We sell 10-gigabit switch links to data centres and campuses, and our customers need to join sites up to 10 km apart. We need a plug-in 10GBASE-LR SFP+ fibre transceiver, 200,000 a year.

1. **Duty:** 10.3125 Gbit/s each way at 1310 nm over 10 km of single-mode fibre.
2. **Cage (SFF-8432):** 14.0 x 8.95 mm inside. The part that enters is 13.55 x 8.55 mm (±0.1), with 47.5 mm from stop to rear. Its last 10.4 mm is open underneath, 11.9 mm wide, for the host's connector.
3. **Connector (SFF-8431):** 20 contacts at 0.8 mm on an edge 9.2 mm wide and 1.0 mm thick. Its lower face is 2.25 mm above the underside, and its end 3.2 mm inside the rear.
4. **Locking:** the cage floor has a sprung tongue with a triangular hole. It takes a post 2.6 mm wide, 2.65 mm long and about 0.65 mm high, with its locking face 45.0 mm from the rear. The module locks when pushed home and holds a 90 N pull.
5. **Fibre cord:** LC duplex. Ports are 4.69 mm square (±0.1) and 6.25 mm apart, with the fibre contact 9.9 mm behind the plug's catch. Each plug pushes with about 5 N.
6. **Removal:** by hand, without tools. Unlocking takes at most 10 N, withdrawal at most 12.5 N. The locked state must be visible.
7. **Room:** neighbouring modules sit at 14.25 mm pitch and must not be disturbed. When locked, nothing reaches more than 13 mm ahead of the cage stop.
8. **Radio noise:** the gap to the cage must be closed electrically on all four sides, so that the switch passes its emission test.
9. **Power and heat:** at most 1.5 W at 3.3 V, with the case at 0 to 70 °C.
10. **Mass:** at most 25 g.
11. **Cost:** at most 2 US dollars for the mechanical parts, without optics and electronics.

# The design

## What the brief fixes

The cage, connector and cord fix most outside faces. I measure y back from the nose and z up from the lowest point of the nose. The module's underside is at z 2.0, the cage stop at y 9.7, the locking face at y 12.2 and the rear at y 57.2.

Three loads matter:

- 90 N on the locked hook
- 12.5 N on the handle during withdrawal
- 5 N from each plug onto its optic

A solid zinc block of the inner section would weigh about 13.15 x 8.1 x 57 mm x 6.6 g/cm³ = 40 g. The 25 g limit therefore asks for a thin-walled housing.

## Choices of layout

| Question | Chosen | Alternative | Why it loses |
|---|---|---|---|
| Housing | one casting in a sheet wrap | two cast halves | needs a second large casting and separate contact springs; the wrap includes its springs |
| Handle | folding wire bail | fixed pull tab | the nose uses 9.7 of the 13 mm, which leaves 3.3 mm to grip |
| Release | bail turns a crank on the latch | separate push button | the user must press and pull at once, between neighbours at 14.25 mm pitch |
| Holding the optics | screwed clamp | adhesive | adds curing and makes rework hard |

## A hook that pulling cannot open

A lever rocks on a 1 mm pin at y 6.0, z 0.95. Its tail passes between the two ports, which are 1.56 mm apart, so the tail is 1.5 mm wide. Behind the plugs it flares to the 2.6 mm hook.

The pull acts at z 1.675, which is 0.725 mm above the pin. It makes 90 x 0.725 = 65 N mm, which turns the hook further into the tongue. The lever's front wings rest under two posts and take that moment.

The tail is 3.45 mm deep, and the pull acts 2.1 mm below its middle. The stress is 90/(1.5 x 3.45) + 6 x 90 x 2.1/(1.5 x 3.45²) = 81 MPa. The 1.2 mm radius at the knee concentrates it to an estimated 145 MPa, against a yield of about 221 MPa for zinc. The notch at the hook's root needs a pull test.

A spring of 0.99 N/mm, fitted 2.0 mm short of its free length, gives 2.0 N. As the module enters, a ramp on the hook lifts the tail against it.

## Unlocking and pulling with one part

The bail's axle has a 0.8 mm crank in its middle. As the bail swings forward, the crank presses the lever's front down and the lever rocks about 11°. The hook's lowest edge then lies 6.2 sin 11° + 0.45 cos 11° + 0.95 - 2.0 = 0.57 mm above the underside. Play takes some of this, leaving an estimated 0.4 mm.

The bail stops at 98°, past the crank's dead centre at 90°, so it stays open. Its grip then reaches about 9 mm ahead of the nose. Shut, it lies behind a ridge on the port lips, and its position shows whether the latch is released. A plugged cord blocks the swing.

Once open, the crank has left the posts that centre it, and the lever's wings take over between the bail's arms. Wings 10.7 mm wide with their round corners beside the arms would let the bail drift 0.85 mm, and the next bail is 0.55 mm away. The wings are therefore 11.7 mm wide and reach further back. The arms are 12.1 mm apart inside, which leaves (12.1 - 11.7)/2 = 0.2 mm. With the lever's own side play and the round corners, the drift is an estimated 0.3 mm.

The spring asks only about 0.3 N at the grip. The ridge sets the finger force: the soft sleeve overlaps it by 0.22 mm, less the play of the axle.

At 12.5 N each arm carries 6.25 N, up to 3.9 mm off the line of pull. That is 24 N mm on a section modulus of 0.069 mm³, or about 350 MPa. Sideways bending raises it to an estimated 420 MPa, well below the roughly 900 MPa at which this wire yields.

## Contact with the cage on four sides

The cover has two fingers on top, two underneath and three on each side. They are rooted at their rear ends, so the cage mouth rides up them as the module enters.

The side fingers measure 14.45 mm across when free, and the cage presses each by 0.225 mm. With a length of 5.1 mm and 0.2 mm sheet:

- stress: 3 x 193,000 x 0.2 x 0.225/(2 x 5.1²) = 500 MPa, which calls for half-hard strip; with the module against one side of the cage, the bend is 0.45 mm and the stress 1,000 MPa, above this strip's yield of about 760 MPa, so the fingers must become longer
- force: about 1 N each

Ten fingers at about 1 N and a friction of 0.3 add some 3 N to the withdrawal force. Inside, the body and the optics retainer form a metal wall round both optic necks.

## Holding the optics and removing heat

The flange of each optic bears on the front of a saddle in the body, which takes the plug's push. The retainer stops 0.2 mm short of the body, so its M1.6 screw presses on the necks and not on a joint. The cans are on circuit ground, so the saddles and the retainer end at least 0.4 mm ahead of them.

The laser driver makes most of the heat, 0.55 W. Its 3 x 3 mm face meets a pad squeezed to 1.15 mm, with a conductivity of 3 W/mK. The rise is 0.55 x 0.00115/(3 x 9e-6) = 23 K. A second pad cools the optics' cans.

## Materials and processes

The 2 dollar aim rules out machining the housing and favours parts that leave their tools nearly finished.

| Piece | Material | Process | What it asks |
|---|---|---|---|
| Body | zinc, nickel-plated | hot-chamber die casting, drilled and tapped | draft, a front slide, windows behind the catches |
| Latch lever | zinc, nickel-plated | die casting, drilled | no undercuts, a round knee |
| Optics retainer | zinc, nickel-plated | die casting | one pull, a cored countersink |
| Cover | half-hard 304, 0.2 mm | progressive die | one thickness, relief slots |
| Bail | 301 spring wire, 0.8 mm square | wire former | one bend radius, 0.8 mm |
| Grip sleeve | TPU, 95 Shore A | moulded on the bail | wire held in the mould |
| Return spring | 304 wire, 0.25 mm | coiling | closed ends |
| Circuit board | FR4, six layers | etched, gold-plated, bevelled | clear land under the screw |
| Thermal pads | filled silicone | die-cut | plain outline |
| Label | white polyester | die-cut | round corners |

The transmitter, receiver, chips, coiled pin and screws are bought.

## Nose-first assembly

1. Turn the body over and stick in both pads.
2. Solder the chips and the optics' flexes to the board.
3. Tilt this group by 25°, hook the barrels in over the end of the ports' floor and swing the board down. Drive its screw.
4. Fit the retainer and its screw, then the return spring.
5. Lay in the bail with its moulded sleeve, then the lever, which closes the axle's seats. Press in the pin.
6. Stick on the label, slide the cover on from the rear and press its tabs into the body.

## Check against the brief

| Target | Verdict |
|---|---|
| 10 km link | to be tested; the optics are bought for this duty |
| Cage section, length, opening | met: 13.55 x 8.55 mm, 47.5 mm; opening 10.4 mm long and 11.9 mm wide, the body's walls within 0.05 mm by draft |
| Card edge | outline met: 9.2 x 1.0 mm, 2.25 mm up, 3.2 mm inside; the 20 contacts follow in the board's artwork |
| Latch post | met: 2.6 x 2.65 mm; 0.6 mm high, about 0.7 mm once the spring takes up the pin's play |
| 90 N pull | to be tested, above all at the hook's root |
| LC ports | met: 4.64 to 4.75 mm with draft, 6.25 mm apart, contact at 9.9 mm; the saddles take the 5 N at about 1.3 MPa |
| Unlocking, 10 N | to be tested; estimated 4 to 5 N |
| Withdrawal, 12.5 N | to be tested |
| Locked state visible | missed: the bail shows whether the latch is released, but not whether the module is pushed home. Before release, the lever's front, which drops while the hook still rides on the cage's tongue, must be made to uncover a coloured mark. The tongue is sprung too and may take up part of that drop, so the drop that remains must first be measured in a cage; it sets the mark's place and height |
| 14.25 mm pitch | missed: 13.7 mm wide, so the next bail is 0.55 mm away; the side play is under 0.2 mm when shut and an estimated 0.3 mm when open, together 0.5 mm between an open bail and a shut one. Each module can also shift (14.0 - 13.55)/2 = 0.225 mm in its cage, so the bails can touch; the bail must become narrower |
| 13 mm ahead of the stop | met: 10.9 mm |
| Emissions | to be tested once the fingers are longer |
| 1.5 W, 0 to 70 °C | chips and optics add up to 0.9 W; power and temperatures to be tested |
| 25 g | met: about 21 g |
| 2 dollars | not costed; quotes for 200,000 a year are needed before release; served by net-shape castings, one cover with its own springs, and few screws |

The model still lacks three changes needed before release: the coloured mark, a narrower bail and longer fingers.

These weak spots stay open:

- The bail must be drawn out with a fingertip before it can be gripped; the buyer must say whether this suits.
- Pressed down while open, the bail bends for good at an estimated 15 N; it needs stouter wire, or a limit agreed with the buyer.
- About 15 mm² of the body's wall is just under 0.6 mm, which makes filling the die harder; the caster must check it before the die is cut.
- The cover has no lead-in across the label, which matters if a robot inserts the module; I have yet to ask the buyer.
- Ahead of the metal wall, the ports are open to the underside along the lever's way; if emissions escape there, a shield must be added.

design.py (build123d, millimetres) builds the pieces and their assembly, and ends with product, the parts list, where each made piece names the folder of its shop programs. Its other words: bodies: what moves as one, the first standing still; joins: how the copies of a body hold; joints: a tree, each at 0 in the pose drawn; holds_by: the pair that keeps a setting, or hand, or load; stops: copies that meet at the end of a range; followers: pushed along until they touch; springs: their two ends; order: each copy with the way it comes from, and how far; show: about six seconds of the product at work; stands: false if it is held, hung or bolted down; mounted: what a wall, door or bench holds; set: formed after fitting; part_of: the larger machine; yearly: how many are made in a year; spec: the ratings, loads, sizes and flows of such a product; turn: leaves its place by turning; tools: tool points with their payload.

FILE: design.py
"""10GBASE-LR SFP+ transceiver. x across, y from the fibre ports to the card edge, z up from the latch lever."""
from math import cos, radians, sin, tan

from build123d import *


# SFP module, SFF-8432
LENGTH, WIDTH, HEIGHT = 57.2, 13.55, 8.55
UNDER = 2.0                                                 # underside of what enters the cage
TOP = UNDER + HEIGHT
STOP_Y, HOOK_Y, OPEN_Y = LENGTH - 47.5, LENGTH - 45, LENGTH - 10.4   # cage stop, locking face, connector room
HOOK_L, HOOK_W, HOOK_H = 2.65, 2.6, 0.65                    # latch post
OPEN_W, OPEN_Z = 11.9, UNDER + 5.7                          # room for the host's connector
CARD_Y, CARD_W, CARD_T, CARD_BEVEL = LENGTH - 3.2, 9.2, 1.0, 0.3     # card edge, SFF-8431
CARD_Z = UNDER + 2.25                                       # the card's lower face, SFF-8432: its middle meets the host connector's slot
CARD_TOP = CARD_Z + CARD_T

# LC duplex receptacle, IEC 61754-20
PORT_X, PORT, FLOOR_Z = 6.25 / 2, 4.69, 2.65
AXIS_Z = FLOOR_Z + PORT / 2
CATCH_Y = 2.75
STUB_Y = CATCH_Y + 9.9
BARREL_D, FERRULE_D, MOUTH_Y = 2.9, 1.25, STUB_Y - 4
LEDGE_Z, LATCH_SLOT, LATCH_Z = 8.0, 3.55, 8.6
LIP_Y, LIP_Z, LIP_SLOT, LIP_RAMP = 1.4, 9.6, 2.7, 20
WINDOW_END, SCOOP_R, EDGE_R = 8.3, 1.2, 0.15
KEYWAY_W, KEYWAY_H, KEYWAY_L = 5.85, 1.05, 2.5
VENT_W, VENT_L, VENT_Z = 3.3, 1.2, 2.8                      # slot in the floor over the lever's pivot

# Cover
SHEET, BEND_R, COVER_Y, SEAM, RELIEF = 0.2, 0.2, 8.8, 0.4, 0.5
VEE_Y, VEE_ANGLE = 16.7, 42
HEM_X, HEM_H, HEM_Y, HEM_END = 5.55, 0.7, 22.2, LENGTH - 1
# Grounding fingers: y of root and crest, rise, length and fall of the tip. Every crest lies inside the 14 x 8.95 cage.
TOP_FINGER, TOP_FINGER_X, TOP_FINGER_W, TOP_SLOT_Y = (15.1, 10.9, 0.45, 0.7, 20), 2.6, 1.85, 9.7
SIDE_FINGER, FINGER_W, SIDE_PITCH = (16, 10.9, 0.45, 3.5, 1), 1.5, 2.25
LOW_FINGER, LOW_FINGER_X, LOW_SLOT_Y = (16.1, 11.6, 0.25, 0.7, 20), 3.45, 10.4   # underneath, well short of the latch post's height
SIDE_FINGERS = [UNDER + HEIGHT / 2 + k * SIDE_PITCH for k in (-1, 0, 1)]
COMB_Z = (SIDE_FINGERS[0] - FINGER_W / 2 - RELIEF, SIDE_FINGERS[-1] + FINGER_W / 2 + RELIEF)
TAB_W, TAB_L, TAB_PITCH, TAB_ANGLE = 1.45, 0.5, 2.15, 20
TABS = [SEAM / 2 + TAB_W / 2 + k * TAB_PITCH for k in range(3)]
LOCK_Y, LOCK_Z, LOCK_L, LOCK_W, LOCK_ANGLE = 36, 7.6, 2.0, 1.6, 13   # side tabs
TAIL_SLOT_W, TAIL_SLOT_END = HOOK_W + 0.3, HOOK_Y + HOOK_L + 0.45    # way for the lever's tail
FLOOR_Y = STOP_Y + 0.1                                      # the floor begins behind the body's stop
LEAD_Y, LEAD_H, LEAD_Z, LEAD_ANGLE = LENGTH - 1.6, 1.2, 8.9, 20   # rear lead-in: chamfer from the underside, ends turned in

# Body
PLAY = 0.05
BODY_W, BODY_TOP, RIM_Z = WIDTH - 2 * SHEET, TOP - SHEET, UNDER + SHEET + PLAY   # the cover springs onto its sides
DRAFT, CORE_DRAFT, SIDE_DRAFT, PORT_DRAFT = 1, 2, 0.5, 0.25
CEILING, ROOT_R, SKIRT_END = 9.1, 0.35, HEM_END - 0.5
GROOVE_X, GROOVE_W, GROOVE_Z, GROOVE_Y, NOTCH_Y, ROOF_END = 4.8, 1.0, 9.75, 19.5, 55, 56.9
TAB_SEAT_Y, TAB_SEAT_DEPTH = 6, 0.3
LABEL_W, LABEL_Y, LABEL_END, LABEL_T, LABEL_R, LABEL_Z = 9.2, 16.5, 56, 0.1, 1, BODY_TOP - 0.2
POST_X, POST_W, RAIL_Z = 3.15, 1.6, 0.8
DETENT_R, DETENT_X, DETENT_ANGLE = 0.6, 5.55, 36            # ridge on the lips that the sleeve snaps over
LUG_W = 0.6                                                 # lugs behind the bail's arms that stop it open
SHELF_X, KEY_Y, KEY_D, GUIDES_Y = 5.3, 39, 1.2, (27.5, 45)  # board ledges, keys and side guides
SCREW_Y, SCREW_D, SCREW_L, BOSS_D, WEB = 42, 1.6, 4, 3.4, 1  # M1.6 board screw and the web across its boss
THREAD_L, DRILL_D, DRILL_L, THREAD_P = 3.6, 1.25, 4.2, 0.35

# Bail and latch
WIRE, WIRE_R, WIRE_BEND = 0.8, 0.25, 0.8                    # the wire must pass a wrap test round its own thickness
BAIL_X, BAIL_FRONT, BAR_Y, END_GAP = 6.45, -0.8, 3.1, 0.4
SLEEVE_D, SLEEVE_L = 2.0, 10.6
BAR_Z = BODY_TOP + SLEEVE_D / 2
AXLE_Y, AXLE_Z, AXLE_SEAT, SWING = 1.7, 1.5, 1.05, 98
CRANK, CRANK_X, CRANK_ANGLE = 0.8, 3.05, 35                 # its flanks also centre the bail between the posts
PIVOT_Y, PIVOT_Z, PIN_D, PIN_L, PIN_HOLE = 6.0, 0.95, 1.0, 12, 1.1
LEVER_W, LEVER_FRONT, LEVER_LIP, LEVER_LIP_Z = 6.15, -1.0, 0.65, 1.9
WING_W, WING_T, WING_Y, WING_END, WING_R = 11.7, 0.6, -0.2, 2.1, 0.7   # the wings also centre the open bail between its arms
BACK_Y, BACK_Z, HUB_L = 4.2, 1.35, 1                        # the lever's thick middle
KNEE_R, FLARE_Y, FLARE_ANGLE = 1.2, 10.8, 20
KNEE_END = STOP_Y - KNEE_R
TAIL_W, TAIL_Z, TAIL_LEAD = 1.5, UNDER + PLAY, 0.25         # the tail passes between two LC plugs and sinks by the pin's play
RIB_Z, RIB_Y, RIB_END, LIFT = 5.5, 8.5, 13, 12
WAY_Y = 7.6                                                 # way for knee and rib, whose roof ends the lever's lift
WAY_Z = PIVOT_Z + (HOOK_Y - PIVOT_Y) * sin(radians(LIFT)) + (RIB_Z - PIVOT_Z) * cos(radians(LIFT))
SPRING_Y, SPRING_D, SPRING_WIRE, SPRING_L, SPRING_FREE, POCKET_D = 14, 1.6, 0.25, 6.5, 8.5, 2.1

# Optics and board
FLANGE_Y, FLANGE_D, NECK_Y, NECK_D = 11.9, 4.4, 12.6, 3.0   # a plug's front lies 8.6 behind the catch and can go 0.55 further
CAN_Y, CAN_D, HEADER_Y, HEADER_D, OPTICS_END, STUB_L = 19.5, 4.5, 22.1, 4.7, 23.3, 3
SADDLE_END = CAN_Y - 0.5                                    # the cans are on circuit ground and keep clear of the housing
RETAINER_W, HORN_X, HORN_Z, BEAD_W, BEAD_Z = 10.8, 2.3, 3.8, 0.6, UNDER + SHEET - 0.04
CLAMP_Y, CLAMP_Z, CLAMP_L, CLAMP_HEAD = 17.3, 2.5, 5, 3.0   # countersunk M1.6 between the necks
SLIT = 0.2                                                  # between retainer and body
TAPPED = [(SCREW_Y, CARD_TOP, BODY_TOP - CARD_TOP), (CLAMP_Y, AXIS_Z, DRILL_L)]   # y, z and drilled depth: the board's hole runs out under the label
TILT, TILT_IN, TILT_DROP = 25, 3, 1.65                      # optics and board go in nose first, and swing down about the flanges' rims
BOARD_Y, BOARD_W, SCREW_HOLE = 23.9, 11.4, 1.8
FLEX_W, FLEX_T, FLEX_Z, FLEX_LOOP, FLEX_R, FLEX_END = 4.2, 0.15, (3.5, 7.2), 1.2, 0.5, 26
CHIP_X, CHIP_Y, CHIP, CHIP_H = 2.6, 32, 3, 0.9
PAD_W, PAD_L, PAD_R, PAD_T, PAD_SQUEEZE = 9, 3.5, 0.5, 1.5, 0.35
PADS = [(CHIP_Y, CARD_TOP + CHIP_H - PAD_SQUEEZE), ((CAN_Y + OPTICS_END) / 2, AXIS_Z + HEADER_D / 2 - PAD_SQUEEZE)]   # y and z: on the chips, on the cans

CUT = Mode.SUBTRACT


def about(middle, size):
    return middle - size / 2, middle + size / 2


def block(x, y, z, mode=Mode.ADD, taper=0):
    """A block between two values on each axis; with taper it narrows from the first z toward the second."""
    with BuildSketch(Plane.XY.offset(z[0])) as plan:
        with Locations((sum(x) / 2, sum(y) / 2)):
            Rectangle(x[1] - x[0], y[1] - y[0])
    with BuildPart(mode=Mode.PRIVATE) as solid:
        extrude(plan.sketch, z[1] - z[0])
        if taper:
            draft(solid.faces().filter_by(Axis.Z, reverse=True), Plane((0, 0, z[0]), z_dir=(0, 0, z[1] - z[0])), taper)
    return add(solid.part, mode=mode)


def outline(plane, points, rounds=None):
    """A polygon on a plane; rounds gives the radius at some of its corners, by their number."""
    with BuildSketch(plane) as sketch:
        Polygon(*points, align=None)
        for corner, radius in (rounds or {}).items():
            fillet(sketch.vertices().sort_by_distance((*points[corner], 0))[0], radius)
    return sketch.sketch


def across(x, points, rounds=None, mode=Mode.ADD):
    """A side profile of (y, z) points, extruded between two values of x."""
    return extrude(outline(Plane.YZ.offset(x[0]), points, rounds), x[1] - x[0], dir=(1, 0, 0), mode=mode)


def rod(x, y, z, d, mode=Mode.ADD):
    """A cylinder between two values of x."""
    with BuildSketch(Plane.YZ.offset(x[0])) as end:
        with Locations((y, z)):
            Circle(d / 2)
    return extrude(end.sketch, x[1] - x[0], mode=mode)


def cradle(y, z, d):
    """Cuts a round seat for the right-hand optic between two values of y."""
    with BuildSketch(Plane.XZ.offset(-y[1])) as end:
        with Locations((PORT_X, z)):
            Circle(d / 2)
    return extrude(end.sketch, y[1] - y[0], mode=CUT)


def strip(plane, points, width, thick=SHEET, radius=BEND_R + SHEET / 2):
    """Bent strip along a centre line that lies on the plane."""
    with BuildSketch(plane) as section:
        with BuildLine():
            FilletPolyline(*points, radius=radius)
        trace(line_width=thick)
    return extrude(section.sketch, width / 2, both=True)


def port_core():
    """The right-hand port as the die's slide forms it."""
    mouth = PORT + NECK_Y * tan(radians(PORT_DRAFT))        # the standard's size lies half way in
    catch_z = LIP_Z - (CATCH_Y - LIP_Y) * tan(radians(LIP_RAMP))
    with BuildPart() as core:
        for width, z in ((mouth, about(AXIS_Z, mouth)), (LATCH_SLOT, (AXIS_Z, LATCH_Z))):
            with BuildSketch(Plane.XZ):
                with Locations((PORT_X, sum(z) / 2)):
                    Rectangle(width, z[1] - z[0])
            extrude(amount=-NECK_Y, taper=PORT_DRAFT)
        block(about(PORT_X, KEYWAY_W), (0, KEYWAY_L), (FLOOR_Z, FLOOR_Z + KEYWAY_H))
        # way for the plug's latch ears, under lips that ramp down to the catch
        across(about(PORT_X, PORT), [(0, LEDGE_Z), (CATCH_Y, LEDGE_Z), (CATCH_Y, catch_z), (LIP_Y, LIP_Z), (0, LIP_Z)])
        block(about(PORT_X, LIP_SLOT), (0, CATCH_Y), (LEDGE_Z, BODY_TOP + DETENT_R))
    return core.part


def room_core():
    """The room for optics and board as the die's core forms it."""
    with BuildPart() as core:
        block(about(0, OPEN_W), (SADDLE_END - 2 * PLAY, LENGTH + 1), (RIM_Z, CEILING), taper=CORE_DRAFT)
        # board ledges, heat pedestals, and the screw boss with a web that screens the driver from the open rear
        for x in about(0, OPEN_W):
            block(about(x, OPEN_W - 2 * SHELF_X), (FLEX_END + 0.4, OPEN_Y - RELIEF), (CARD_TOP, TOP), CUT, -CORE_DRAFT)
        block(about(0, OPEN_W), about(CHIP_Y, PAD_L + 0.4), (PADS[0][1] + PAD_T, TOP), CUT, -CORE_DRAFT)
        block(about(0, OPEN_W), (NECK_Y, OPTICS_END), (PADS[1][1] + PAD_T, TOP), CUT, -CORE_DRAFT)
        block(about(0, OPEN_W), about(SCREW_Y, WEB), (CARD_TOP + 0.3, TOP), CUT, -CORE_DRAFT)
        with Locations((0, SCREW_Y, (CARD_TOP + TOP) / 2)):
            Cone(BOSS_D / 2, BOSS_D / 2 + (TOP - CARD_TOP) * tan(radians(CORE_DRAFT)), TOP - CARD_TOP, mode=CUT)
        fillet(core.edges().group_by(Axis.Z)[-1], ROOT_R)
        # room for the host's connector, with the standard's width half way up, between walls that guard the card edge
        block(about(0, OPEN_W + (OPEN_Z - RIM_Z) * tan(radians(SIDE_DRAFT))), (OPEN_Y - PLAY, LENGTH + 1), (RIM_Z, OPEN_Z), taper=SIDE_DRAFT)
    return core.part


def make_body(drilled=True):
    half, rise, posts, rail_y = BODY_W / 2, BODY_TOP - RIM_Z, (POST_X, POST_X + POST_W), (AXLE_Y + AXLE_SEAT / 2, STOP_Y)
    groove, reach = (GROOVE_X, GROOVE_X + GROOVE_W), SLEEVE_D / 2 + DETENT_R
    with BuildPart() as body:
        # right half: shell, nose floor, front post, the rail whose end meets the cage, and the lug that stops the bail
        section = [(0, RIM_Z), (half - EDGE_R, RIM_Z), (half, RIM_Z + EDGE_R), (half - rise * tan(radians(SIDE_DRAFT)), BODY_TOP), (0, BODY_TOP)]
        extrude(outline(Plane.XZ, section, {3: BEND_R}), LENGTH, dir=(0, 1, 0))
        across((0, half), [(LENGTH, RIM_Z), (LENGTH, BODY_TOP), (LENGTH - rise * tan(radians(CORE_DRAFT)), BODY_TOP)], mode=CUT)
        block((0, half), (0, STOP_Y), (UNDER, RIM_Z + EDGE_R))
        post = [(posts[0], RAIL_Z), (posts[1], RAIL_Z), (posts[1], UNDER), (posts[0], UNDER)]
        extrude(outline(Plane.XZ, post, {0: EDGE_R, 1: EDGE_R}), rail_y[0], dir=(0, 1, 0))
        block((POST_X, half), rail_y, (RAIL_Z, UNDER))
        lean = radians(SWING - 90)
        stop = [(AXLE_Y + WIRE / 2 / cos(lean) + (AXLE_Z - z) * tan(lean), z) for z in (0, RAIL_Z)]
        across((half - LUG_W, half), [*stop, (PIVOT_Y, RAIL_Z), (PIVOT_Y, 0)])
        # seat of the bail's axle, which the lever closes from below, and eye for the lever's pin
        block(posts, about(AXLE_Y, AXLE_SEAT), (0, AXLE_Z), CUT)
        rod(posts, AXLE_Y, AXLE_Z, AXLE_SEAT, CUT)
        rod((POST_X, half), PIVOT_Y, PIVOT_Z, 2 * PIVOT_Z)
        # LC port, with the scoop in front of its lips, the detent on them and the window behind its catch
        scoop = [(-1, UNDER), (0, UNDER), (0, LEDGE_Z), (LIP_Y, LEDGE_Z), (LIP_Y, BODY_TOP), (CATCH_Y, BODY_TOP), (-1, TOP)]
        across((0, half), scoop, {2: EDGE_R, 3: SCOOP_R, 4: EDGE_R}, CUT)
        rod((0, DETENT_X), BAR_Y - reach * sin(radians(DETENT_ANGLE)), BAR_Z - reach * cos(radians(DETENT_ANGLE)), 2 * DETENT_R)
        add(port_core(), mode=CUT)
        block(about(PORT_X, PORT), (CATCH_Y, WINDOW_END), (LEDGE_Z, BODY_TOP), CUT)
        block(about(0, VENT_W), about(PIVOT_Y, VENT_L), (UNDER, VENT_Z), CUT)
        # optics bay: the ports' floor ends at the stop, so that the barrels can be hooked in over it
        block((0, PORT_X + PORT / 2), (STOP_Y, CAN_Y), (0, AXIS_Z), CUT)
        # way for the lever, saddle and spring pocket
        block((0, TAIL_SLOT_W / 2), (WAY_Y, STOP_Y), (0, AXIS_Z), CUT)
        block((0, POCKET_D / 2), (WAY_Y, TAIL_SLOT_END), (AXIS_Z, WAY_Z), CUT)
        across((0, TAIL_W / 2 + EDGE_R), [(PIVOT_Y, UNDER), (WAY_Y, UNDER), (WAY_Y, WAY_Z), (PIVOT_Y, VENT_Z)], mode=CUT)
        cradle((NECK_Y, CAN_Y), AXIS_Z - PLAY / 2, NECK_D + PLAY)
        with BuildSketch(Plane.XY.offset(WAY_Z)):
            with Locations((0, SPRING_Y)):
                Circle(POCKET_D / 2 - PLAY)
        extrude(amount=FLOOR_Z + SPRING_L - WAY_Z, taper=CORE_DRAFT, mode=CUT)
        # room for the board, its key and side guides; the wall's end makes way for the cover's lead-in
        add(room_core(), mode=CUT)
        with Locations((BOARD_W / 2, KEY_Y, CARD_TOP - 0.4)):
            Cylinder(KEY_D / 2 - 2 * PLAY, CARD_T)
        guide = [(OPEN_W / 2, CARD_Z - RELIEF), (OPEN_W / 2, CARD_TOP), (BOARD_W / 2 + PLAY, CARD_TOP), (BOARD_W / 2 + PLAY, CARD_TOP - RELIEF)]
        for y in GUIDES_Y:
            extrude(outline(Plane.XZ.offset(-y), guide), WEB / 2, both=True)
        across((0, half), [(SKIRT_END, RIM_Z), (LENGTH, RIM_Z), (LENGTH, CEILING), (HEM_END, CEILING)], mode=CUT)
        # top: label recess, groove for the cover's hem, rear notch, seats for the cover's front tabs
        block((0, GROOVE_X), (LABEL_Y - 0.2, LENGTH), (LABEL_Z, BODY_TOP), CUT)
        section = [(groove[0], GROOVE_Z), (groove[1], GROOVE_Z), (groove[1], BODY_TOP - EDGE_R), (groove[1] + EDGE_R, BODY_TOP), (groove[0], BODY_TOP)]
        extrude(outline(Plane.XZ.offset(-GROOVE_Y), section), LENGTH, dir=(0, 1, 0), mode=CUT)
        notch = [(groove[0], NOTCH_Y), (groove[1], NOTCH_Y), (groove[1], LENGTH), (0, LENGTH), (0, ROOF_END), (groove[0], ROOF_END)]
        extrude(outline(Plane.XY.offset(BODY_TOP), notch, {0: ROOT_R, 1: ROOT_R, 5: LABEL_R}), BODY_TOP - CEILING, dir=(0, 0, -1), mode=CUT)
        for x in (0, *TABS):
            block(about(x, TAB_W + 2 * PLAY), (TAB_SEAT_Y, COVER_Y), (BODY_TOP - TAB_SEAT_DEPTH, BODY_TOP), CUT)
        # pocket for the cover's side tab
        block((groove[1] - PLAY, WIDTH), (LOCK_Y - RELIEF, LOCK_Y + LOCK_L + 2 * PLAY), (BODY_TOP, LOCK_Z - LOCK_W / 2 - RELIEF), CUT, CORE_DRAFT)
        split(bisect_by=Plane.YZ)
        mirror(about=Plane.YZ)
        # pin hole, and tapped holes for board and retainer
        if drilled:
            rod(about(0, BODY_W), PIVOT_Y, PIVOT_Z, PIN_D, CUT)
            for y, z, depth in TAPPED:
                tapped = [(0, 0), (SCREW_D / 2, 0), (SCREW_D / 2, THREAD_L), (DRILL_D / 2, THREAD_L), (DRILL_D / 2, depth), (0, depth + 0.3 * DRILL_D)]
                revolve(outline(Plane.XZ.offset(-y), [(r, z + h) for r, h in tapped]), Axis((0, y, 0), (0, 0, 1)), mode=CUT)
    return body.part


def finger_line(root, crest, rise, tip, fall):
    """Centre line of a grounding finger: (y, height over the sheet)."""
    return [(root + SHEET, 0), (root - SHEET, 0), (crest, rise), (crest - tip * cos(radians(fall)), rise - tip * sin(radians(fall)))]


def tab_line(length, angle):
    """Centre line of a tab that is bent in: (way from its root, depth under the sheet)."""
    knee = SHEET / 2
    return [(-SHEET, 0), (knee, 0), (knee + (length - knee) * cos(radians(angle)), (length - knee) * sin(radians(angle)))]

def make_cover(pressed=True):
    side, roof, floor = (WIDTH / 2 - SHEET, WIDTH / 2), (BODY_TOP, TOP), (UNDER, COMB_Z[0])
    mid_x, mid_z, low_z, flange_x = sum(side) / 2, sum(roof) / 2, UNDER + SHEET / 2, HEM_X + SHEET + BEND_R
    vee_y = HEM_Y - RELIEF
    with BuildPart() as cover:
        # right half of the wrap, with the seam, the vee and the hem that runs in the body's groove
        strip(Plane.XZ.offset(-(COVER_Y + LENGTH) / 2), [(0, low_z), (mid_x, low_z), (mid_x, mid_z), (SEAM / 2, mid_z)], LENGTH - COVER_Y)
        opening = [(0, VEE_Y), (SEAM / 2, VEE_Y), (SEAM / 2 + (vee_y - VEE_Y) / tan(radians(VEE_ANGLE)), vee_y), (flange_x, vee_y), (flange_x, LENGTH), (0, LENGTH)]
        extrude(outline(Plane.XY.offset(BODY_TOP), opening), SHEET, dir=(0, 0, 1), mode=CUT)
        hem = [(flange_x + SHEET, mid_z), (HEM_X + SHEET / 2, mid_z), (HEM_X + SHEET / 2, TOP - HEM_H)]
        strip(Plane.XZ.offset(-(HEM_Y + HEM_END) / 2), hem, HEM_END - HEM_Y)
        # underside: room for the stop, slot for the hook, opening for the host's connector
        block((0, side[1]), (COVER_Y, FLOOR_Y), floor, CUT)
        block((0, TAIL_SLOT_W / 2), (FLOOR_Y, TAIL_SLOT_END), floor, CUT)
        block((0, OPEN_W / 2), (OPEN_Y, LENGTH), floor, CUT)
        # rear lead-in
        block((side[0] - BEND_R, side[1]), (HEM_END, LENGTH), (UNDER, TOP), CUT)
        lead = tab_line(LENGTH - HEM_END - SHEET / 2, LEAD_ANGLE)
        strip(Plane.XY.offset((UNDER + LEAD_Z) / 2), [(mid_x - d, HEM_END + SHEET / 2 + s) for s, d in lead], LEAD_Z - UNDER)
        across((0, side[1]), [(LEAD_Y, UNDER), (LENGTH, UNDER), (LENGTH, UNDER + LEAD_H)], mode=CUT)
        # grounding fingers on top, underneath and at the side
        for finger, x, width, front, z, way in ((TOP_FINGER, TOP_FINGER_X, TOP_FINGER_W, TOP_SLOT_Y, mid_z, 1), (LOW_FINGER, LOW_FINGER_X, FINGER_W, LOW_SLOT_Y, low_z, -1)):
            x0, x1 = about(x, width + 2 * RELIEF)
            slot = [(x0, front), (x1, front), (x1, finger[0]), (x0, finger[0])]
            extrude(outline(Plane.XY.offset(z), slot, {0: RELIEF, 1: RELIEF}), SHEET, both=True, mode=CUT)
            strip(Plane.YZ.offset(x), [(y, z + way * h) for y, h in finger_line(*finger)], width)
        block(side, (COVER_Y, SIDE_FINGER[0]), COMB_Z, CUT)
        for z in SIDE_FINGERS:
            strip(Plane.XY.offset(z), [(mid_x + h, y) for y, h in finger_line(*SIDE_FINGER)], FINGER_W)
        # front and side tabs: stamped flat, pressed in after fitting
        block(side, (LOCK_Y, LOCK_Y + LOCK_L + RELIEF), about(LOCK_Z, LOCK_W + 2 * RELIEF), CUT)
        if pressed:
            for x in TABS:
                strip(Plane.YZ.offset(x), [(COVER_Y - s, mid_z - d) for s, d in tab_line(TAB_L, TAB_ANGLE)], TAB_W)
            strip(Plane.XY.offset(LOCK_Z), [(mid_x - d, LOCK_Y + s) for s, d in tab_line(LOCK_L, LOCK_ANGLE)], LOCK_W)
        else:
            for x in TABS:
                block(about(x, TAB_W), (COVER_Y - TAB_L, COVER_Y), roof)
            block(side, (LOCK_Y, LOCK_Y + LOCK_L), about(LOCK_Z, LOCK_W))
        mirror(about=Plane.YZ)
    return cover.part


def bail_corners():
    """Corners of the wire's centre line: top bar, arm, axle and crank, and back to the other end in the sleeve."""
    right = [(END_GAP / 2, BAR_Y, BAR_Z), (BAIL_X, BAR_Y, BAR_Z), (BAIL_X, BAIL_FRONT, BAR_Z), (BAIL_X, BAIL_FRONT, AXLE_Z), (BAIL_X, AXLE_Y, AXLE_Z),
             (CRANK_X, AXLE_Y, AXLE_Z), (CRANK_X - CRANK / tan(radians(CRANK_ANGLE)), AXLE_Y - CRANK, AXLE_Z)]
    return right + [(-x, y, z) for x, y, z in reversed(right)]


def make_bail():
    with BuildPart() as bail:
        with BuildLine() as path:
            FilletPolyline(*bail_corners(), radius=WIRE_BEND)
        with BuildSketch(Plane(bail_corners()[0], x_dir=(0, 1, 0), z_dir=(1, 0, 0))):
            RectangleRounded(WIRE, WIRE, WIRE_R)
        sweep(path=path.wire())
    return bail.part


def make_sleeve():
    with BuildPart() as sleeve:
        with Locations((0, BAR_Y, BAR_Z)):
            Cylinder(SLEEVE_D / 2, SLEEVE_L, rotation=(0, 90, 0))
        add(make_bail(), mode=CUT)
    return sleeve.part


def make_lever(drilled=True):
    pad_z, lip_y, half = AXLE_Z - WIRE / 2, LEVER_FRONT + LEVER_LIP, LEVER_W / 2
    tip, hook_z, land = HOOK_Y + HOOK_L, TAIL_Z - HOOK_H, HOOK_Y + 0.3
    with BuildPart() as lever:
        # right half: lip with its round corner, the pad that the crank presses, and the hub
        hub = about(PIVOT_Y - EDGE_R, HUB_L)
        profile = [(LEVER_FRONT, 0), (KNEE_END, 0), (KNEE_END, BACK_Z), (hub[1], 2 * PIVOT_Z), (hub[0], 2 * PIVOT_Z), (BACK_Y, pad_z),
                   (lip_y, pad_z), (lip_y, LEVER_LIP_Z), (LEVER_FRONT, LEVER_LIP_Z)]
        across((0, half), profile, {0: WING_T, 6: ROOT_R, 8: EDGE_R})
        corner = [(half - RELIEF, 0), (half, 0), (half, RELIEF), (half + 1, RELIEF), (half + 1, -1), (half - RELIEF, -1)]
        extrude(outline(Plane.XZ.offset(-BACK_Y), corner, {1: ROOT_R}), BACK_Y - LEVER_FRONT, dir=(0, -1, 0), mode=CUT)
        # wings, which rest against the front posts
        with BuildPart():
            with BuildSketch(Plane.XY.offset(RAIL_Z)):
                with Locations((0, (WING_Y + WING_END) / 2)):
                    RectangleRounded(WING_W, WING_END - WING_Y, WING_R)
            wings = extrude(amount=-WING_T)
            fillet(wings.edges().group_by(Axis.Z)[0], WING_T / 2)
        # knee, deep tail and spring spigot; the tail flares behind the plugs
        knee = [(hub[1], 0), (KNEE_END, 0), (KNEE_END, TAIL_Z), (tip, TAIL_Z), (tip + TAIL_LEAD, TAIL_Z + TAIL_LEAD), (tip + TAIL_LEAD, FLOOR_Z),
                (RIB_END, FLOOR_Z), (HOOK_Y, RIB_Z), (RIB_Y, RIB_Z), (hub[1], 2 * PIVOT_Z)]
        across((0, TAIL_W / 2), knee, {2: KNEE_R, 6: EDGE_R})
        flare = [(-RELIEF, FLARE_Y), (RELIEF, FLARE_Y), (HOOK_W / 2, HOOK_Y - EDGE_R), (HOOK_W / 2, land), (RELIEF, tip - RELIEF), (-RELIEF, tip - RELIEF)]
        extrude(outline(Plane.XY.offset(TAIL_Z), flare), FLOOR_Z - TAIL_Z, taper=FLARE_ANGLE)
        with Locations((0, SPRING_Y, FLOOR_Z)):
            Cone(0.5, 0.4, 0.6, align=(Align.CENTER, Align.CENTER, Align.MIN))
        # hook: triangular plan, square locking face with a round root, lead-in ramp that runs on up into the module
        plan = [(0, HOOK_Y - EDGE_R), (HOOK_W / 2, HOOK_Y - EDGE_R), (HOOK_W / 2, land), (0.3, tip), (0, tip)]
        extrude(outline(Plane.XY.offset(hook_z), plan), HOOK_H, dir=(0, 0, 1))
        across((0, HOOK_W), [(FLARE_Y, hook_z), (HOOK_Y, hook_z), (HOOK_Y, TAIL_Z), (FLARE_Y, TAIL_Z)], {2: EDGE_R}, CUT)
        across((0, HOOK_W), [(HOOK_Y + HOOK_H, hook_z), (tip, hook_z), (tip, TAIL_Z)], mode=CUT)
        split(bisect_by=Plane.YZ)
        mirror(about=Plane.YZ)
        if drilled:
            rod(about(0, LEVER_W), PIVOT_Y, PIVOT_Z, PIN_HOLE, CUT)
    return lever.part


def make_pin():
    """ISO 8750 coiled spring pin, as fitted."""
    with BuildPart() as pin:
        rod(about(0, PIN_L), 0, 0, PIN_D)
        chamfer(pin.edges().filter_by(GeomType.CIRCLE), 0.3, 2 * PLAY, reference=pin.faces().filter_by(GeomType.CYLINDER)[0])
        rod(about(0, PIN_L), 0, 0, 0.6, CUT)
    return pin.part


def make_spring():
    with BuildPart() as spring:
        with BuildSketch():
            Circle(SPRING_D / 2)
            Circle(SPRING_D / 2 - SPRING_WIRE, mode=CUT)
        extrude(amount=SPRING_L)
    return spring.part


def countersink():
    """The hole for the retainer's screw, with a recess that runs out to the rear."""
    head, hole = CLAMP_HEAD / 2 + PLAY, SCREW_HOLE / 2
    seat = CLAMP_Z + SHEET - PLAY
    points = [(0, UNDER), (head, UNDER), (head, seat), (hole, seat + head - hole), (hole, AXIS_Z), (0, AXIS_Z)]
    with BuildPart() as sink:
        revolve(outline(Plane.XZ.offset(-CLAMP_Y), points), Axis((0, CLAMP_Y, 0), (0, 0, 1)))
        block(about(0, 2 * head), (CLAMP_Y, CAN_Y), (UNDER, seat))
    return sink.part


def make_retainer():
    """Lower half of the wall round both necks. It stands off the body by a slit, so that its screw clamps the necks."""
    half = RETAINER_W / 2
    with BuildPart() as retainer:
        block(about(0, RETAINER_W), (FLANGE_Y, SADDLE_END), (RIM_Z, AXIS_Z - SLIT), taper=DRAFT)
        # right half: lead-in for the cover, and beads on which the lower finger presses the cover's floor
        across((0, half), [(SADDLE_END - RELIEF, RIM_Z), (SADDLE_END, RIM_Z), (SADDLE_END, CLAMP_Z)], mode=CUT)
        bead = [(NECK_Y, RIM_Z), (NECK_Y, BEAD_Z), (CLAMP_Y, BEAD_Z), (SADDLE_END - RELIEF, RIM_Z)]
        for x in about(LOW_FINGER_X, FINGER_W + 2 * RELIEF + BEAD_W):
            across(about(x, BEAD_W), bead)
        # fork round the lever's tail, blunt horns, and cradles for flange and neck
        block((0, TAIL_SLOT_W / 2), (FLANGE_Y, TAIL_SLOT_END), (UNDER, AXIS_Z), CUT)
        block((0, HORN_X), (FLANGE_Y, TAIL_SLOT_END), (HORN_Z, AXIS_Z), CUT)
        block((0, half), (FLANGE_Y, NECK_Y + PLAY), (HORN_Z, AXIS_Z), CUT)
        cradle((FLANGE_Y, NECK_Y + PLAY), AXIS_Z, FLANGE_D + 2 * PLAY)
        cradle((NECK_Y, CAN_Y), AXIS_Z + PLAY / 2, NECK_D + PLAY)
        split(bisect_by=Plane.YZ)
        mirror(about=Plane.YZ)
        add(countersink(), mode=CUT)
    return retainer.part


def make_optics(bore_end):
    """LC barrel with its lead-ins, flange, neck, can and header, on the y axis."""
    r, bore = BARREL_D / 2, FERRULE_D / 2
    with BuildPart() as optics:
        with BuildSketch():
            Polygon((0, bore_end), (bore, bore_end), (bore, MOUTH_Y + 0.4), (bore + 0.3, MOUTH_Y), (r - 0.3, MOUTH_Y), (r, MOUTH_Y + 0.5), (r, FLANGE_Y),
                    (FLANGE_D / 2, FLANGE_Y), (FLANGE_D / 2, NECK_Y), (NECK_D / 2, NECK_Y), (NECK_D / 2, CAN_Y), (CAN_D / 2, CAN_Y), (CAN_D / 2, HEADER_Y),
                    (HEADER_D / 2, HEADER_Y), (HEADER_D / 2, OPTICS_END), (0, OPTICS_END), align=None)
        revolve(axis=Axis.Y)
    return optics.part


def make_stub():
    with BuildPart() as stub:
        with Locations((0, STUB_Y + STUB_L / 2, 0)):
            Cylinder(FERRULE_D / 2, STUB_L, rotation=(90, 0, 0))
    return stub.part


def make_flex():
    """Up the back of the header, over, and down onto the board."""
    y, z = OPTICS_END + FLEX_T / 2, CARD_TOP + FLEX_T / 2
    with BuildPart() as flex:
        strip(Plane.YZ, [(y, FLEX_Z[0]), (y, FLEX_Z[1]), (y + FLEX_LOOP, FLEX_Z[1]), (y + FLEX_LOOP, z), (FLEX_END, z)], FLEX_W, FLEX_T, FLEX_R)
    return flex.part


def make_board(bevel=True):
    right = [(BOARD_W / 2, BOARD_Y), (BOARD_W / 2, OPEN_Y), (CARD_W / 2, OPEN_Y), (CARD_W / 2, CARD_Y - CARD_BEVEL), (CARD_W / 2 - CARD_BEVEL, CARD_Y)]
    with BuildPart() as board:
        with BuildSketch():
            add(outline(Plane.XY, right + [(-x, y) for x, y in reversed(right)], {2: 0.5, 7: 0.5}))
            with Locations((-BOARD_W / 2, KEY_Y), (BOARD_W / 2, KEY_Y)):
                Circle(KEY_D / 2, mode=CUT)
            with Locations((0, SCREW_Y)):
                Circle(SCREW_HOLE / 2, mode=CUT)
        extrude(amount=CARD_T)
        if bevel:
            for z, way in ((0, 1), (CARD_T, -1)):
                across(about(0, CARD_W), [(CARD_Y - CARD_BEVEL, z), (CARD_Y, z), (CARD_Y, z + way * CARD_BEVEL)], mode=CUT)
    return board.part


def make_chip():
    with BuildPart() as chip:
        block(about(0, CHIP), about(0, CHIP), (0, CHIP_H))
    return chip.part


def make_pad():
    with BuildPart() as pad:
        with BuildSketch():
            RectangleRounded(PAD_W, PAD_L, PAD_R)
        extrude(amount=PAD_T)
    return pad.part


def make_label():
    with BuildPart() as label:
        with BuildSketch():
            RectangleRounded(LABEL_W, LABEL_END - LABEL_Y, LABEL_R)
        extrude(amount=LABEL_T)
    return label.part


def make_screw():
    """ISO 7045 pan head with a cross recess."""
    head = 1.3
    with BuildPart() as screw:
        Cylinder(SCREW_D, head, align=(Align.CENTER, Align.CENTER, Align.MIN))
        fillet(screw.edges().sort_by(Axis.Z)[-1], 0.7)
        Cylinder(SCREW_D / 2, SCREW_L, align=(Align.CENTER, Align.CENTER, Align.MAX))
        with Locations((0, 0, head)), PolarLocations(0, 2, angular_range=180):
            Box(SCREW_D, 0.4, head, mode=CUT)
    return screw.part


def make_clamp_screw():
    """ISO 7046 countersunk head with a cross recess; the head's face lies at z = 0."""
    r, head = SCREW_D / 2, CLAMP_HEAD / 2
    with BuildPart() as screw:
        revolve(outline(Plane.XZ, [(0, 0), (head, 0), (head, SHEET), (r, SHEET + head - r), (r, CLAMP_L), (0, CLAMP_L)]), Axis.Z)
        with PolarLocations(0, 2, angular_range=180):
            Box(SCREW_D, 0.4, 1.2, mode=CUT)
    return screw.part


if __name__ == "__main__":
    assembly = Compound(children=[
        Location() * make_body(),  # Body-1
        Location() * make_cover(),  # Cover-1
        Location() * make_bail(),  # Bail-1
        Location() * make_sleeve(),  # Grip sleeve-1
        Location() * make_lever(),  # Latch lever-1
        Location((0, PIVOT_Y, PIVOT_Z)) * make_pin(),  # Pivot pin-1
        Location((0, SPRING_Y, FLOOR_Z)) * make_spring(),  # Return spring-1
        Location() * make_retainer(),  # Optics retainer-1
        Location((0, CLAMP_Y, CLAMP_Z)) * make_clamp_screw(),  # Retainer screw, thread lock-1
        Location((-PORT_X, 0, AXIS_Z)) * make_optics(STUB_Y + STUB_L),  # Transmitter-1
        Location((-PORT_X, 0, AXIS_Z)) * make_stub(),  # Ferrule stub-1
        Location((-PORT_X, 0, 0)) * make_flex(),  # Transmitter flex-1
        Location((PORT_X, 0, AXIS_Z)) * make_optics(STUB_Y),  # Receiver-1
        Location((PORT_X, 0, 0)) * make_flex(),  # Receiver flex-1
        Location((0, 0, CARD_Z)) * make_board(),  # Circuit board-1
        Location((-CHIP_X, CHIP_Y, CARD_TOP)) * make_chip(),  # Laser driver-1
        Location((CHIP_X, CHIP_Y, CARD_TOP)) * make_chip(),  # Limiting amplifier-1
        *[Location((0, y, z)) * make_pad() for y, z in PADS],  # Thermal pad
        Location((0, SCREW_Y, CARD_Z), (180, 0, 0)) * make_screw(),  # Board screw, thread lock-1
        Location((0, (LABEL_Y + LABEL_END) / 2, LABEL_Z)) * make_label(),  # Label-1
    ])

TOSA = "1310 nm 10G DFB laser TOSA 0.1 W, insulated LC receptacle with fibre stub, isolator and flex"
ROSA = "10G PIN-TIA ROSA 3.3 V 0.1 W, insulated metal LC receptacle with flex"
BELOW = {"from": [0, 0, -1], "travel": 12}
ABOVE = {"from": [0, 0, 1], "travel": 8}
product = {
    "name": "10GBASE-LR SFP+ optical transceiver",
    "yearly": 200000,
    "pieces": {
        # the castings are Zamak 3, with copper under the nickel
        "Body": {"folder": "body", "material": "zinc", "finish": "nickel",
                 "threads": [{"male": False, "d": SCREW_D, "pitch": THREAD_P, "from": [0, y, z], "to": [0, y, z + THREAD_L]} for y, z, _ in TAPPED]},
        "Cover": {"folder": "cover", "material": "stainless steel 304", "finish": "stainless steel", "set": True},   # half-hard strip
        "Bail": {"folder": "bail", "material": "stainless spring steel 301", "finish": "stainless steel"},
        "Grip sleeve": {"folder": "sleeve", "material": "TPU", "finish": "#2c3c55 plastic"},   # 95 Shore A: it rides over the detent without a dent
        "Latch lever": {"folder": "lever", "material": "zinc", "finish": "nickel"},
        "Return spring": {"folder": "spring", "material": "stainless steel 304", "finish": "stainless steel"},   # spring-tempered wire
        "Optics retainer": {"folder": "retainer", "material": "zinc", "finish": "nickel"},
        "Circuit board": {"folder": "board", "material": "FR4", "finish": "green plastic"},
        "Thermal pad": {"folder": "pad", "material": "silicone", "finish": "#8fa3b8 rubber"},   # ceramic-filled, 3 W/mK; drawn unsqueezed
        "Label": {"folder": "label", "material": "PET", "finish": "white plastic"},
        "Transmitter": {"bought": TOSA, "material": "stainless steel", "finish": "blackened steel", "grams": 0.9},
        "Ferrule stub": {"bought": TOSA, "material": "zirconia", "finish": "white plastic", "grams": 0.02},
        "Transmitter flex": {"bought": TOSA, "material": "polyimide", "finish": "#c8801e plastic", "grams": 0.02},
        "Receiver": {"bought": ROSA, "material": "stainless steel", "finish": "blackened steel", "grams": 0.9},
        "Receiver flex": {"bought": ROSA, "material": "polyimide", "finish": "#c8801e plastic", "grams": 0.02},
        "Laser driver": {"bought": "MAX3948 11.3G laser driver chip QFN-16 3 x 3, 3.3 V 0.55 W", "finish": "black plastic", "grams": 0.04},
        "Limiting amplifier": {"bought": "11.3G limiting amplifier chip QFN-16 3 x 3, 3.3 V 0.15 W", "finish": "black plastic", "grams": 0.02},
        "Board screw, thread lock": {"bought": "ISO7045 M1.6x4"},
        "Retainer screw, thread lock": {"bought": "ISO 7046 countersunk screw M1.6 x 5", "material": "steel", "finish": "zinc steel", "grams": 0.08,
                                        "threads": [{"male": True, "d": SCREW_D, "pitch": THREAD_P, "from": [0, 0, 1], "to": [0, 0, CLAMP_L]}]},
        "Pivot pin": {"bought": "ISO 8750 coiled spring pin 1 x 12", "material": "stainless steel", "finish": "stainless steel", "grams": 0.05},
    },
    "bodies": {"module": ["Body-1"], "bail": ["Bail-1", "Grip sleeve-1"], "lever": ["Latch lever-1"]},
    # the cover is held by tabs bent into pockets; the label is self-adhesive; the pads cling by their own tack
    "joins": [["Cover-1", "Body-1", "stake"], ["Grip sleeve-1", "Bail-1", "overmould"], ["Pivot pin-1", "Body-1", "press"],
              *[[part, "Body-1", "glue"] for part in ("Label-1", "Thermal pad-1", "Thermal pad-2")],
              *[[part, half, "clamp"] for part in ("Transmitter-1", "Receiver-1") for half in ("Body-1", "Optics retainer-1")],
              *[[part + "-1", "Circuit board-1", "solder"] for part in ("Transmitter flex", "Receiver flex", "Laser driver", "Limiting amplifier")]],
    "joints": [
        {"name": "bail", "type": "hinge", "on": "module", "moves": "bail", "at": [0, AXLE_Y, AXLE_Z], "axis": [1, 0, 0], "range": [0, SWING], "holds_by": ["Grip sleeve-1", "Body-1"]},
        {"name": "latch", "type": "hinge", "on": "module", "moves": "lever", "at": [0, PIVOT_Y, PIVOT_Z], "axis": [1, 0, 0], "range": [0, LIFT]}],
    "followers": [{"joint": "latch", "between": ["Latch lever-1", "Bail-1"], "toward": -1}],

    "stops": [{"joint": "bail", "at": 0, "between": ["Grip sleeve-1", "Body-1"]}, {"joint": "bail", "at": SWING, "between": ["Bail-1", "Body-1"]},
              *[{"joint": "latch", "at": angle, "between": ["Latch lever-1", "Body-1"]} for angle in (0, LIFT)]],
    "springs": [{"copy": "Return spring-1", "from": ["lever", [0, SPRING_Y, FLOOR_Z]], "to": ["module", [0, SPRING_Y, FLOOR_Z + SPRING_L]]}],
    "order": [
        {"put": ["Body-1"]},
        {"put": ["Thermal pad-1", "Thermal pad-2"], **BELOW},
        {"group": "engine", "steps": [
            {"put": ["Circuit board-1"]},
            {"put": ["Laser driver-1", "Limiting amplifier-1"], **ABOVE},
            {"put": ["Transmitter-1", "Ferrule stub-1", "Transmitter flex-1"], **ABOVE},
            {"put": ["Receiver-1", "Receiver flex-1"], **ABOVE}]},
        {"put": ["@engine"], "turn": {"at": [0, NECK_Y, AXIS_Z + FLANGE_D / 2], "axis": [1, 0, 0], "angle": -TILT},
         "path": [[0, 0, -TILT_DROP], [0, TILT_IN, -TILT_IN * tan(radians(TILT))], [0, 0, -BELOW["travel"]]]},
        {"put": ["Board screw, thread lock-1"], **BELOW},
        {"put": ["Optics retainer-1"], **BELOW},
        {"put": ["Retainer screw, thread lock-1"], **BELOW},
        {"put": ["Return spring-1"], **BELOW},
        # the sleeve is moulded round the wire, not put on
        {"group": "handle", "steps": [{"put": ["Bail-1"]}, {"put": ["Grip sleeve-1"], **ABOVE}]},
        {"put": ["@handle"], "turn": {"at": [0, AXLE_Y, AXLE_Z], "axis": [1, 0, 0], "angle": 90}, **BELOW},
        {"put": ["Latch lever-1"], **BELOW},
        {"put": ["Pivot pin-1"], "from": [1, 0, 0], "travel": 14},
        {"put": ["Label-1"], **ABOVE},
        {"put": ["Cover-1"], "from": [0, 1, 0], "travel": 55}],
    "show": [{"move": {"bail": SWING}, "seconds": 2}, {"move": {"bail": SWING}, "seconds": 1}, {"move": {"bail": 0}, "seconds": 2}, {"move": {"bail": 0}, "seconds": 1}],
    "stands": False, "mounted": ["Cover-1"], "part_of": "network switch",
    "spec": {"mates": [["Cover-1", "SFP module"], ["Body-1", "LC adapter"]],
             "swap": {"pull": [0, -1, 0], "grip": "Grip sleeve-1", "release": "bail", "tools": False},
             # the width is over the free side fingers; celsius is the storage range, and it works from 0 to 70
             "size": [58.4, 14.45, 12.35], "grams": 21, "volts": 3.3, "watts": 1.0, "celsius": [-40, 85],
             "work": [{"drive": "bail", "by": "finger", "out": "latch", "travel": 11}],
             "loads": [{"on": "Latch lever-1", "newtons": 90, "way": [0, 1, 0], "at": [0, HOOK_Y, UNDER - HOOK_H / 2]},
                       {"on": "Grip sleeve-1", "newtons": 12.5, "way": [0, BAR_Y - AXLE_Y, BAR_Z - AXLE_Z], "at": [0, BAR_Y, BAR_Z]}]},
}
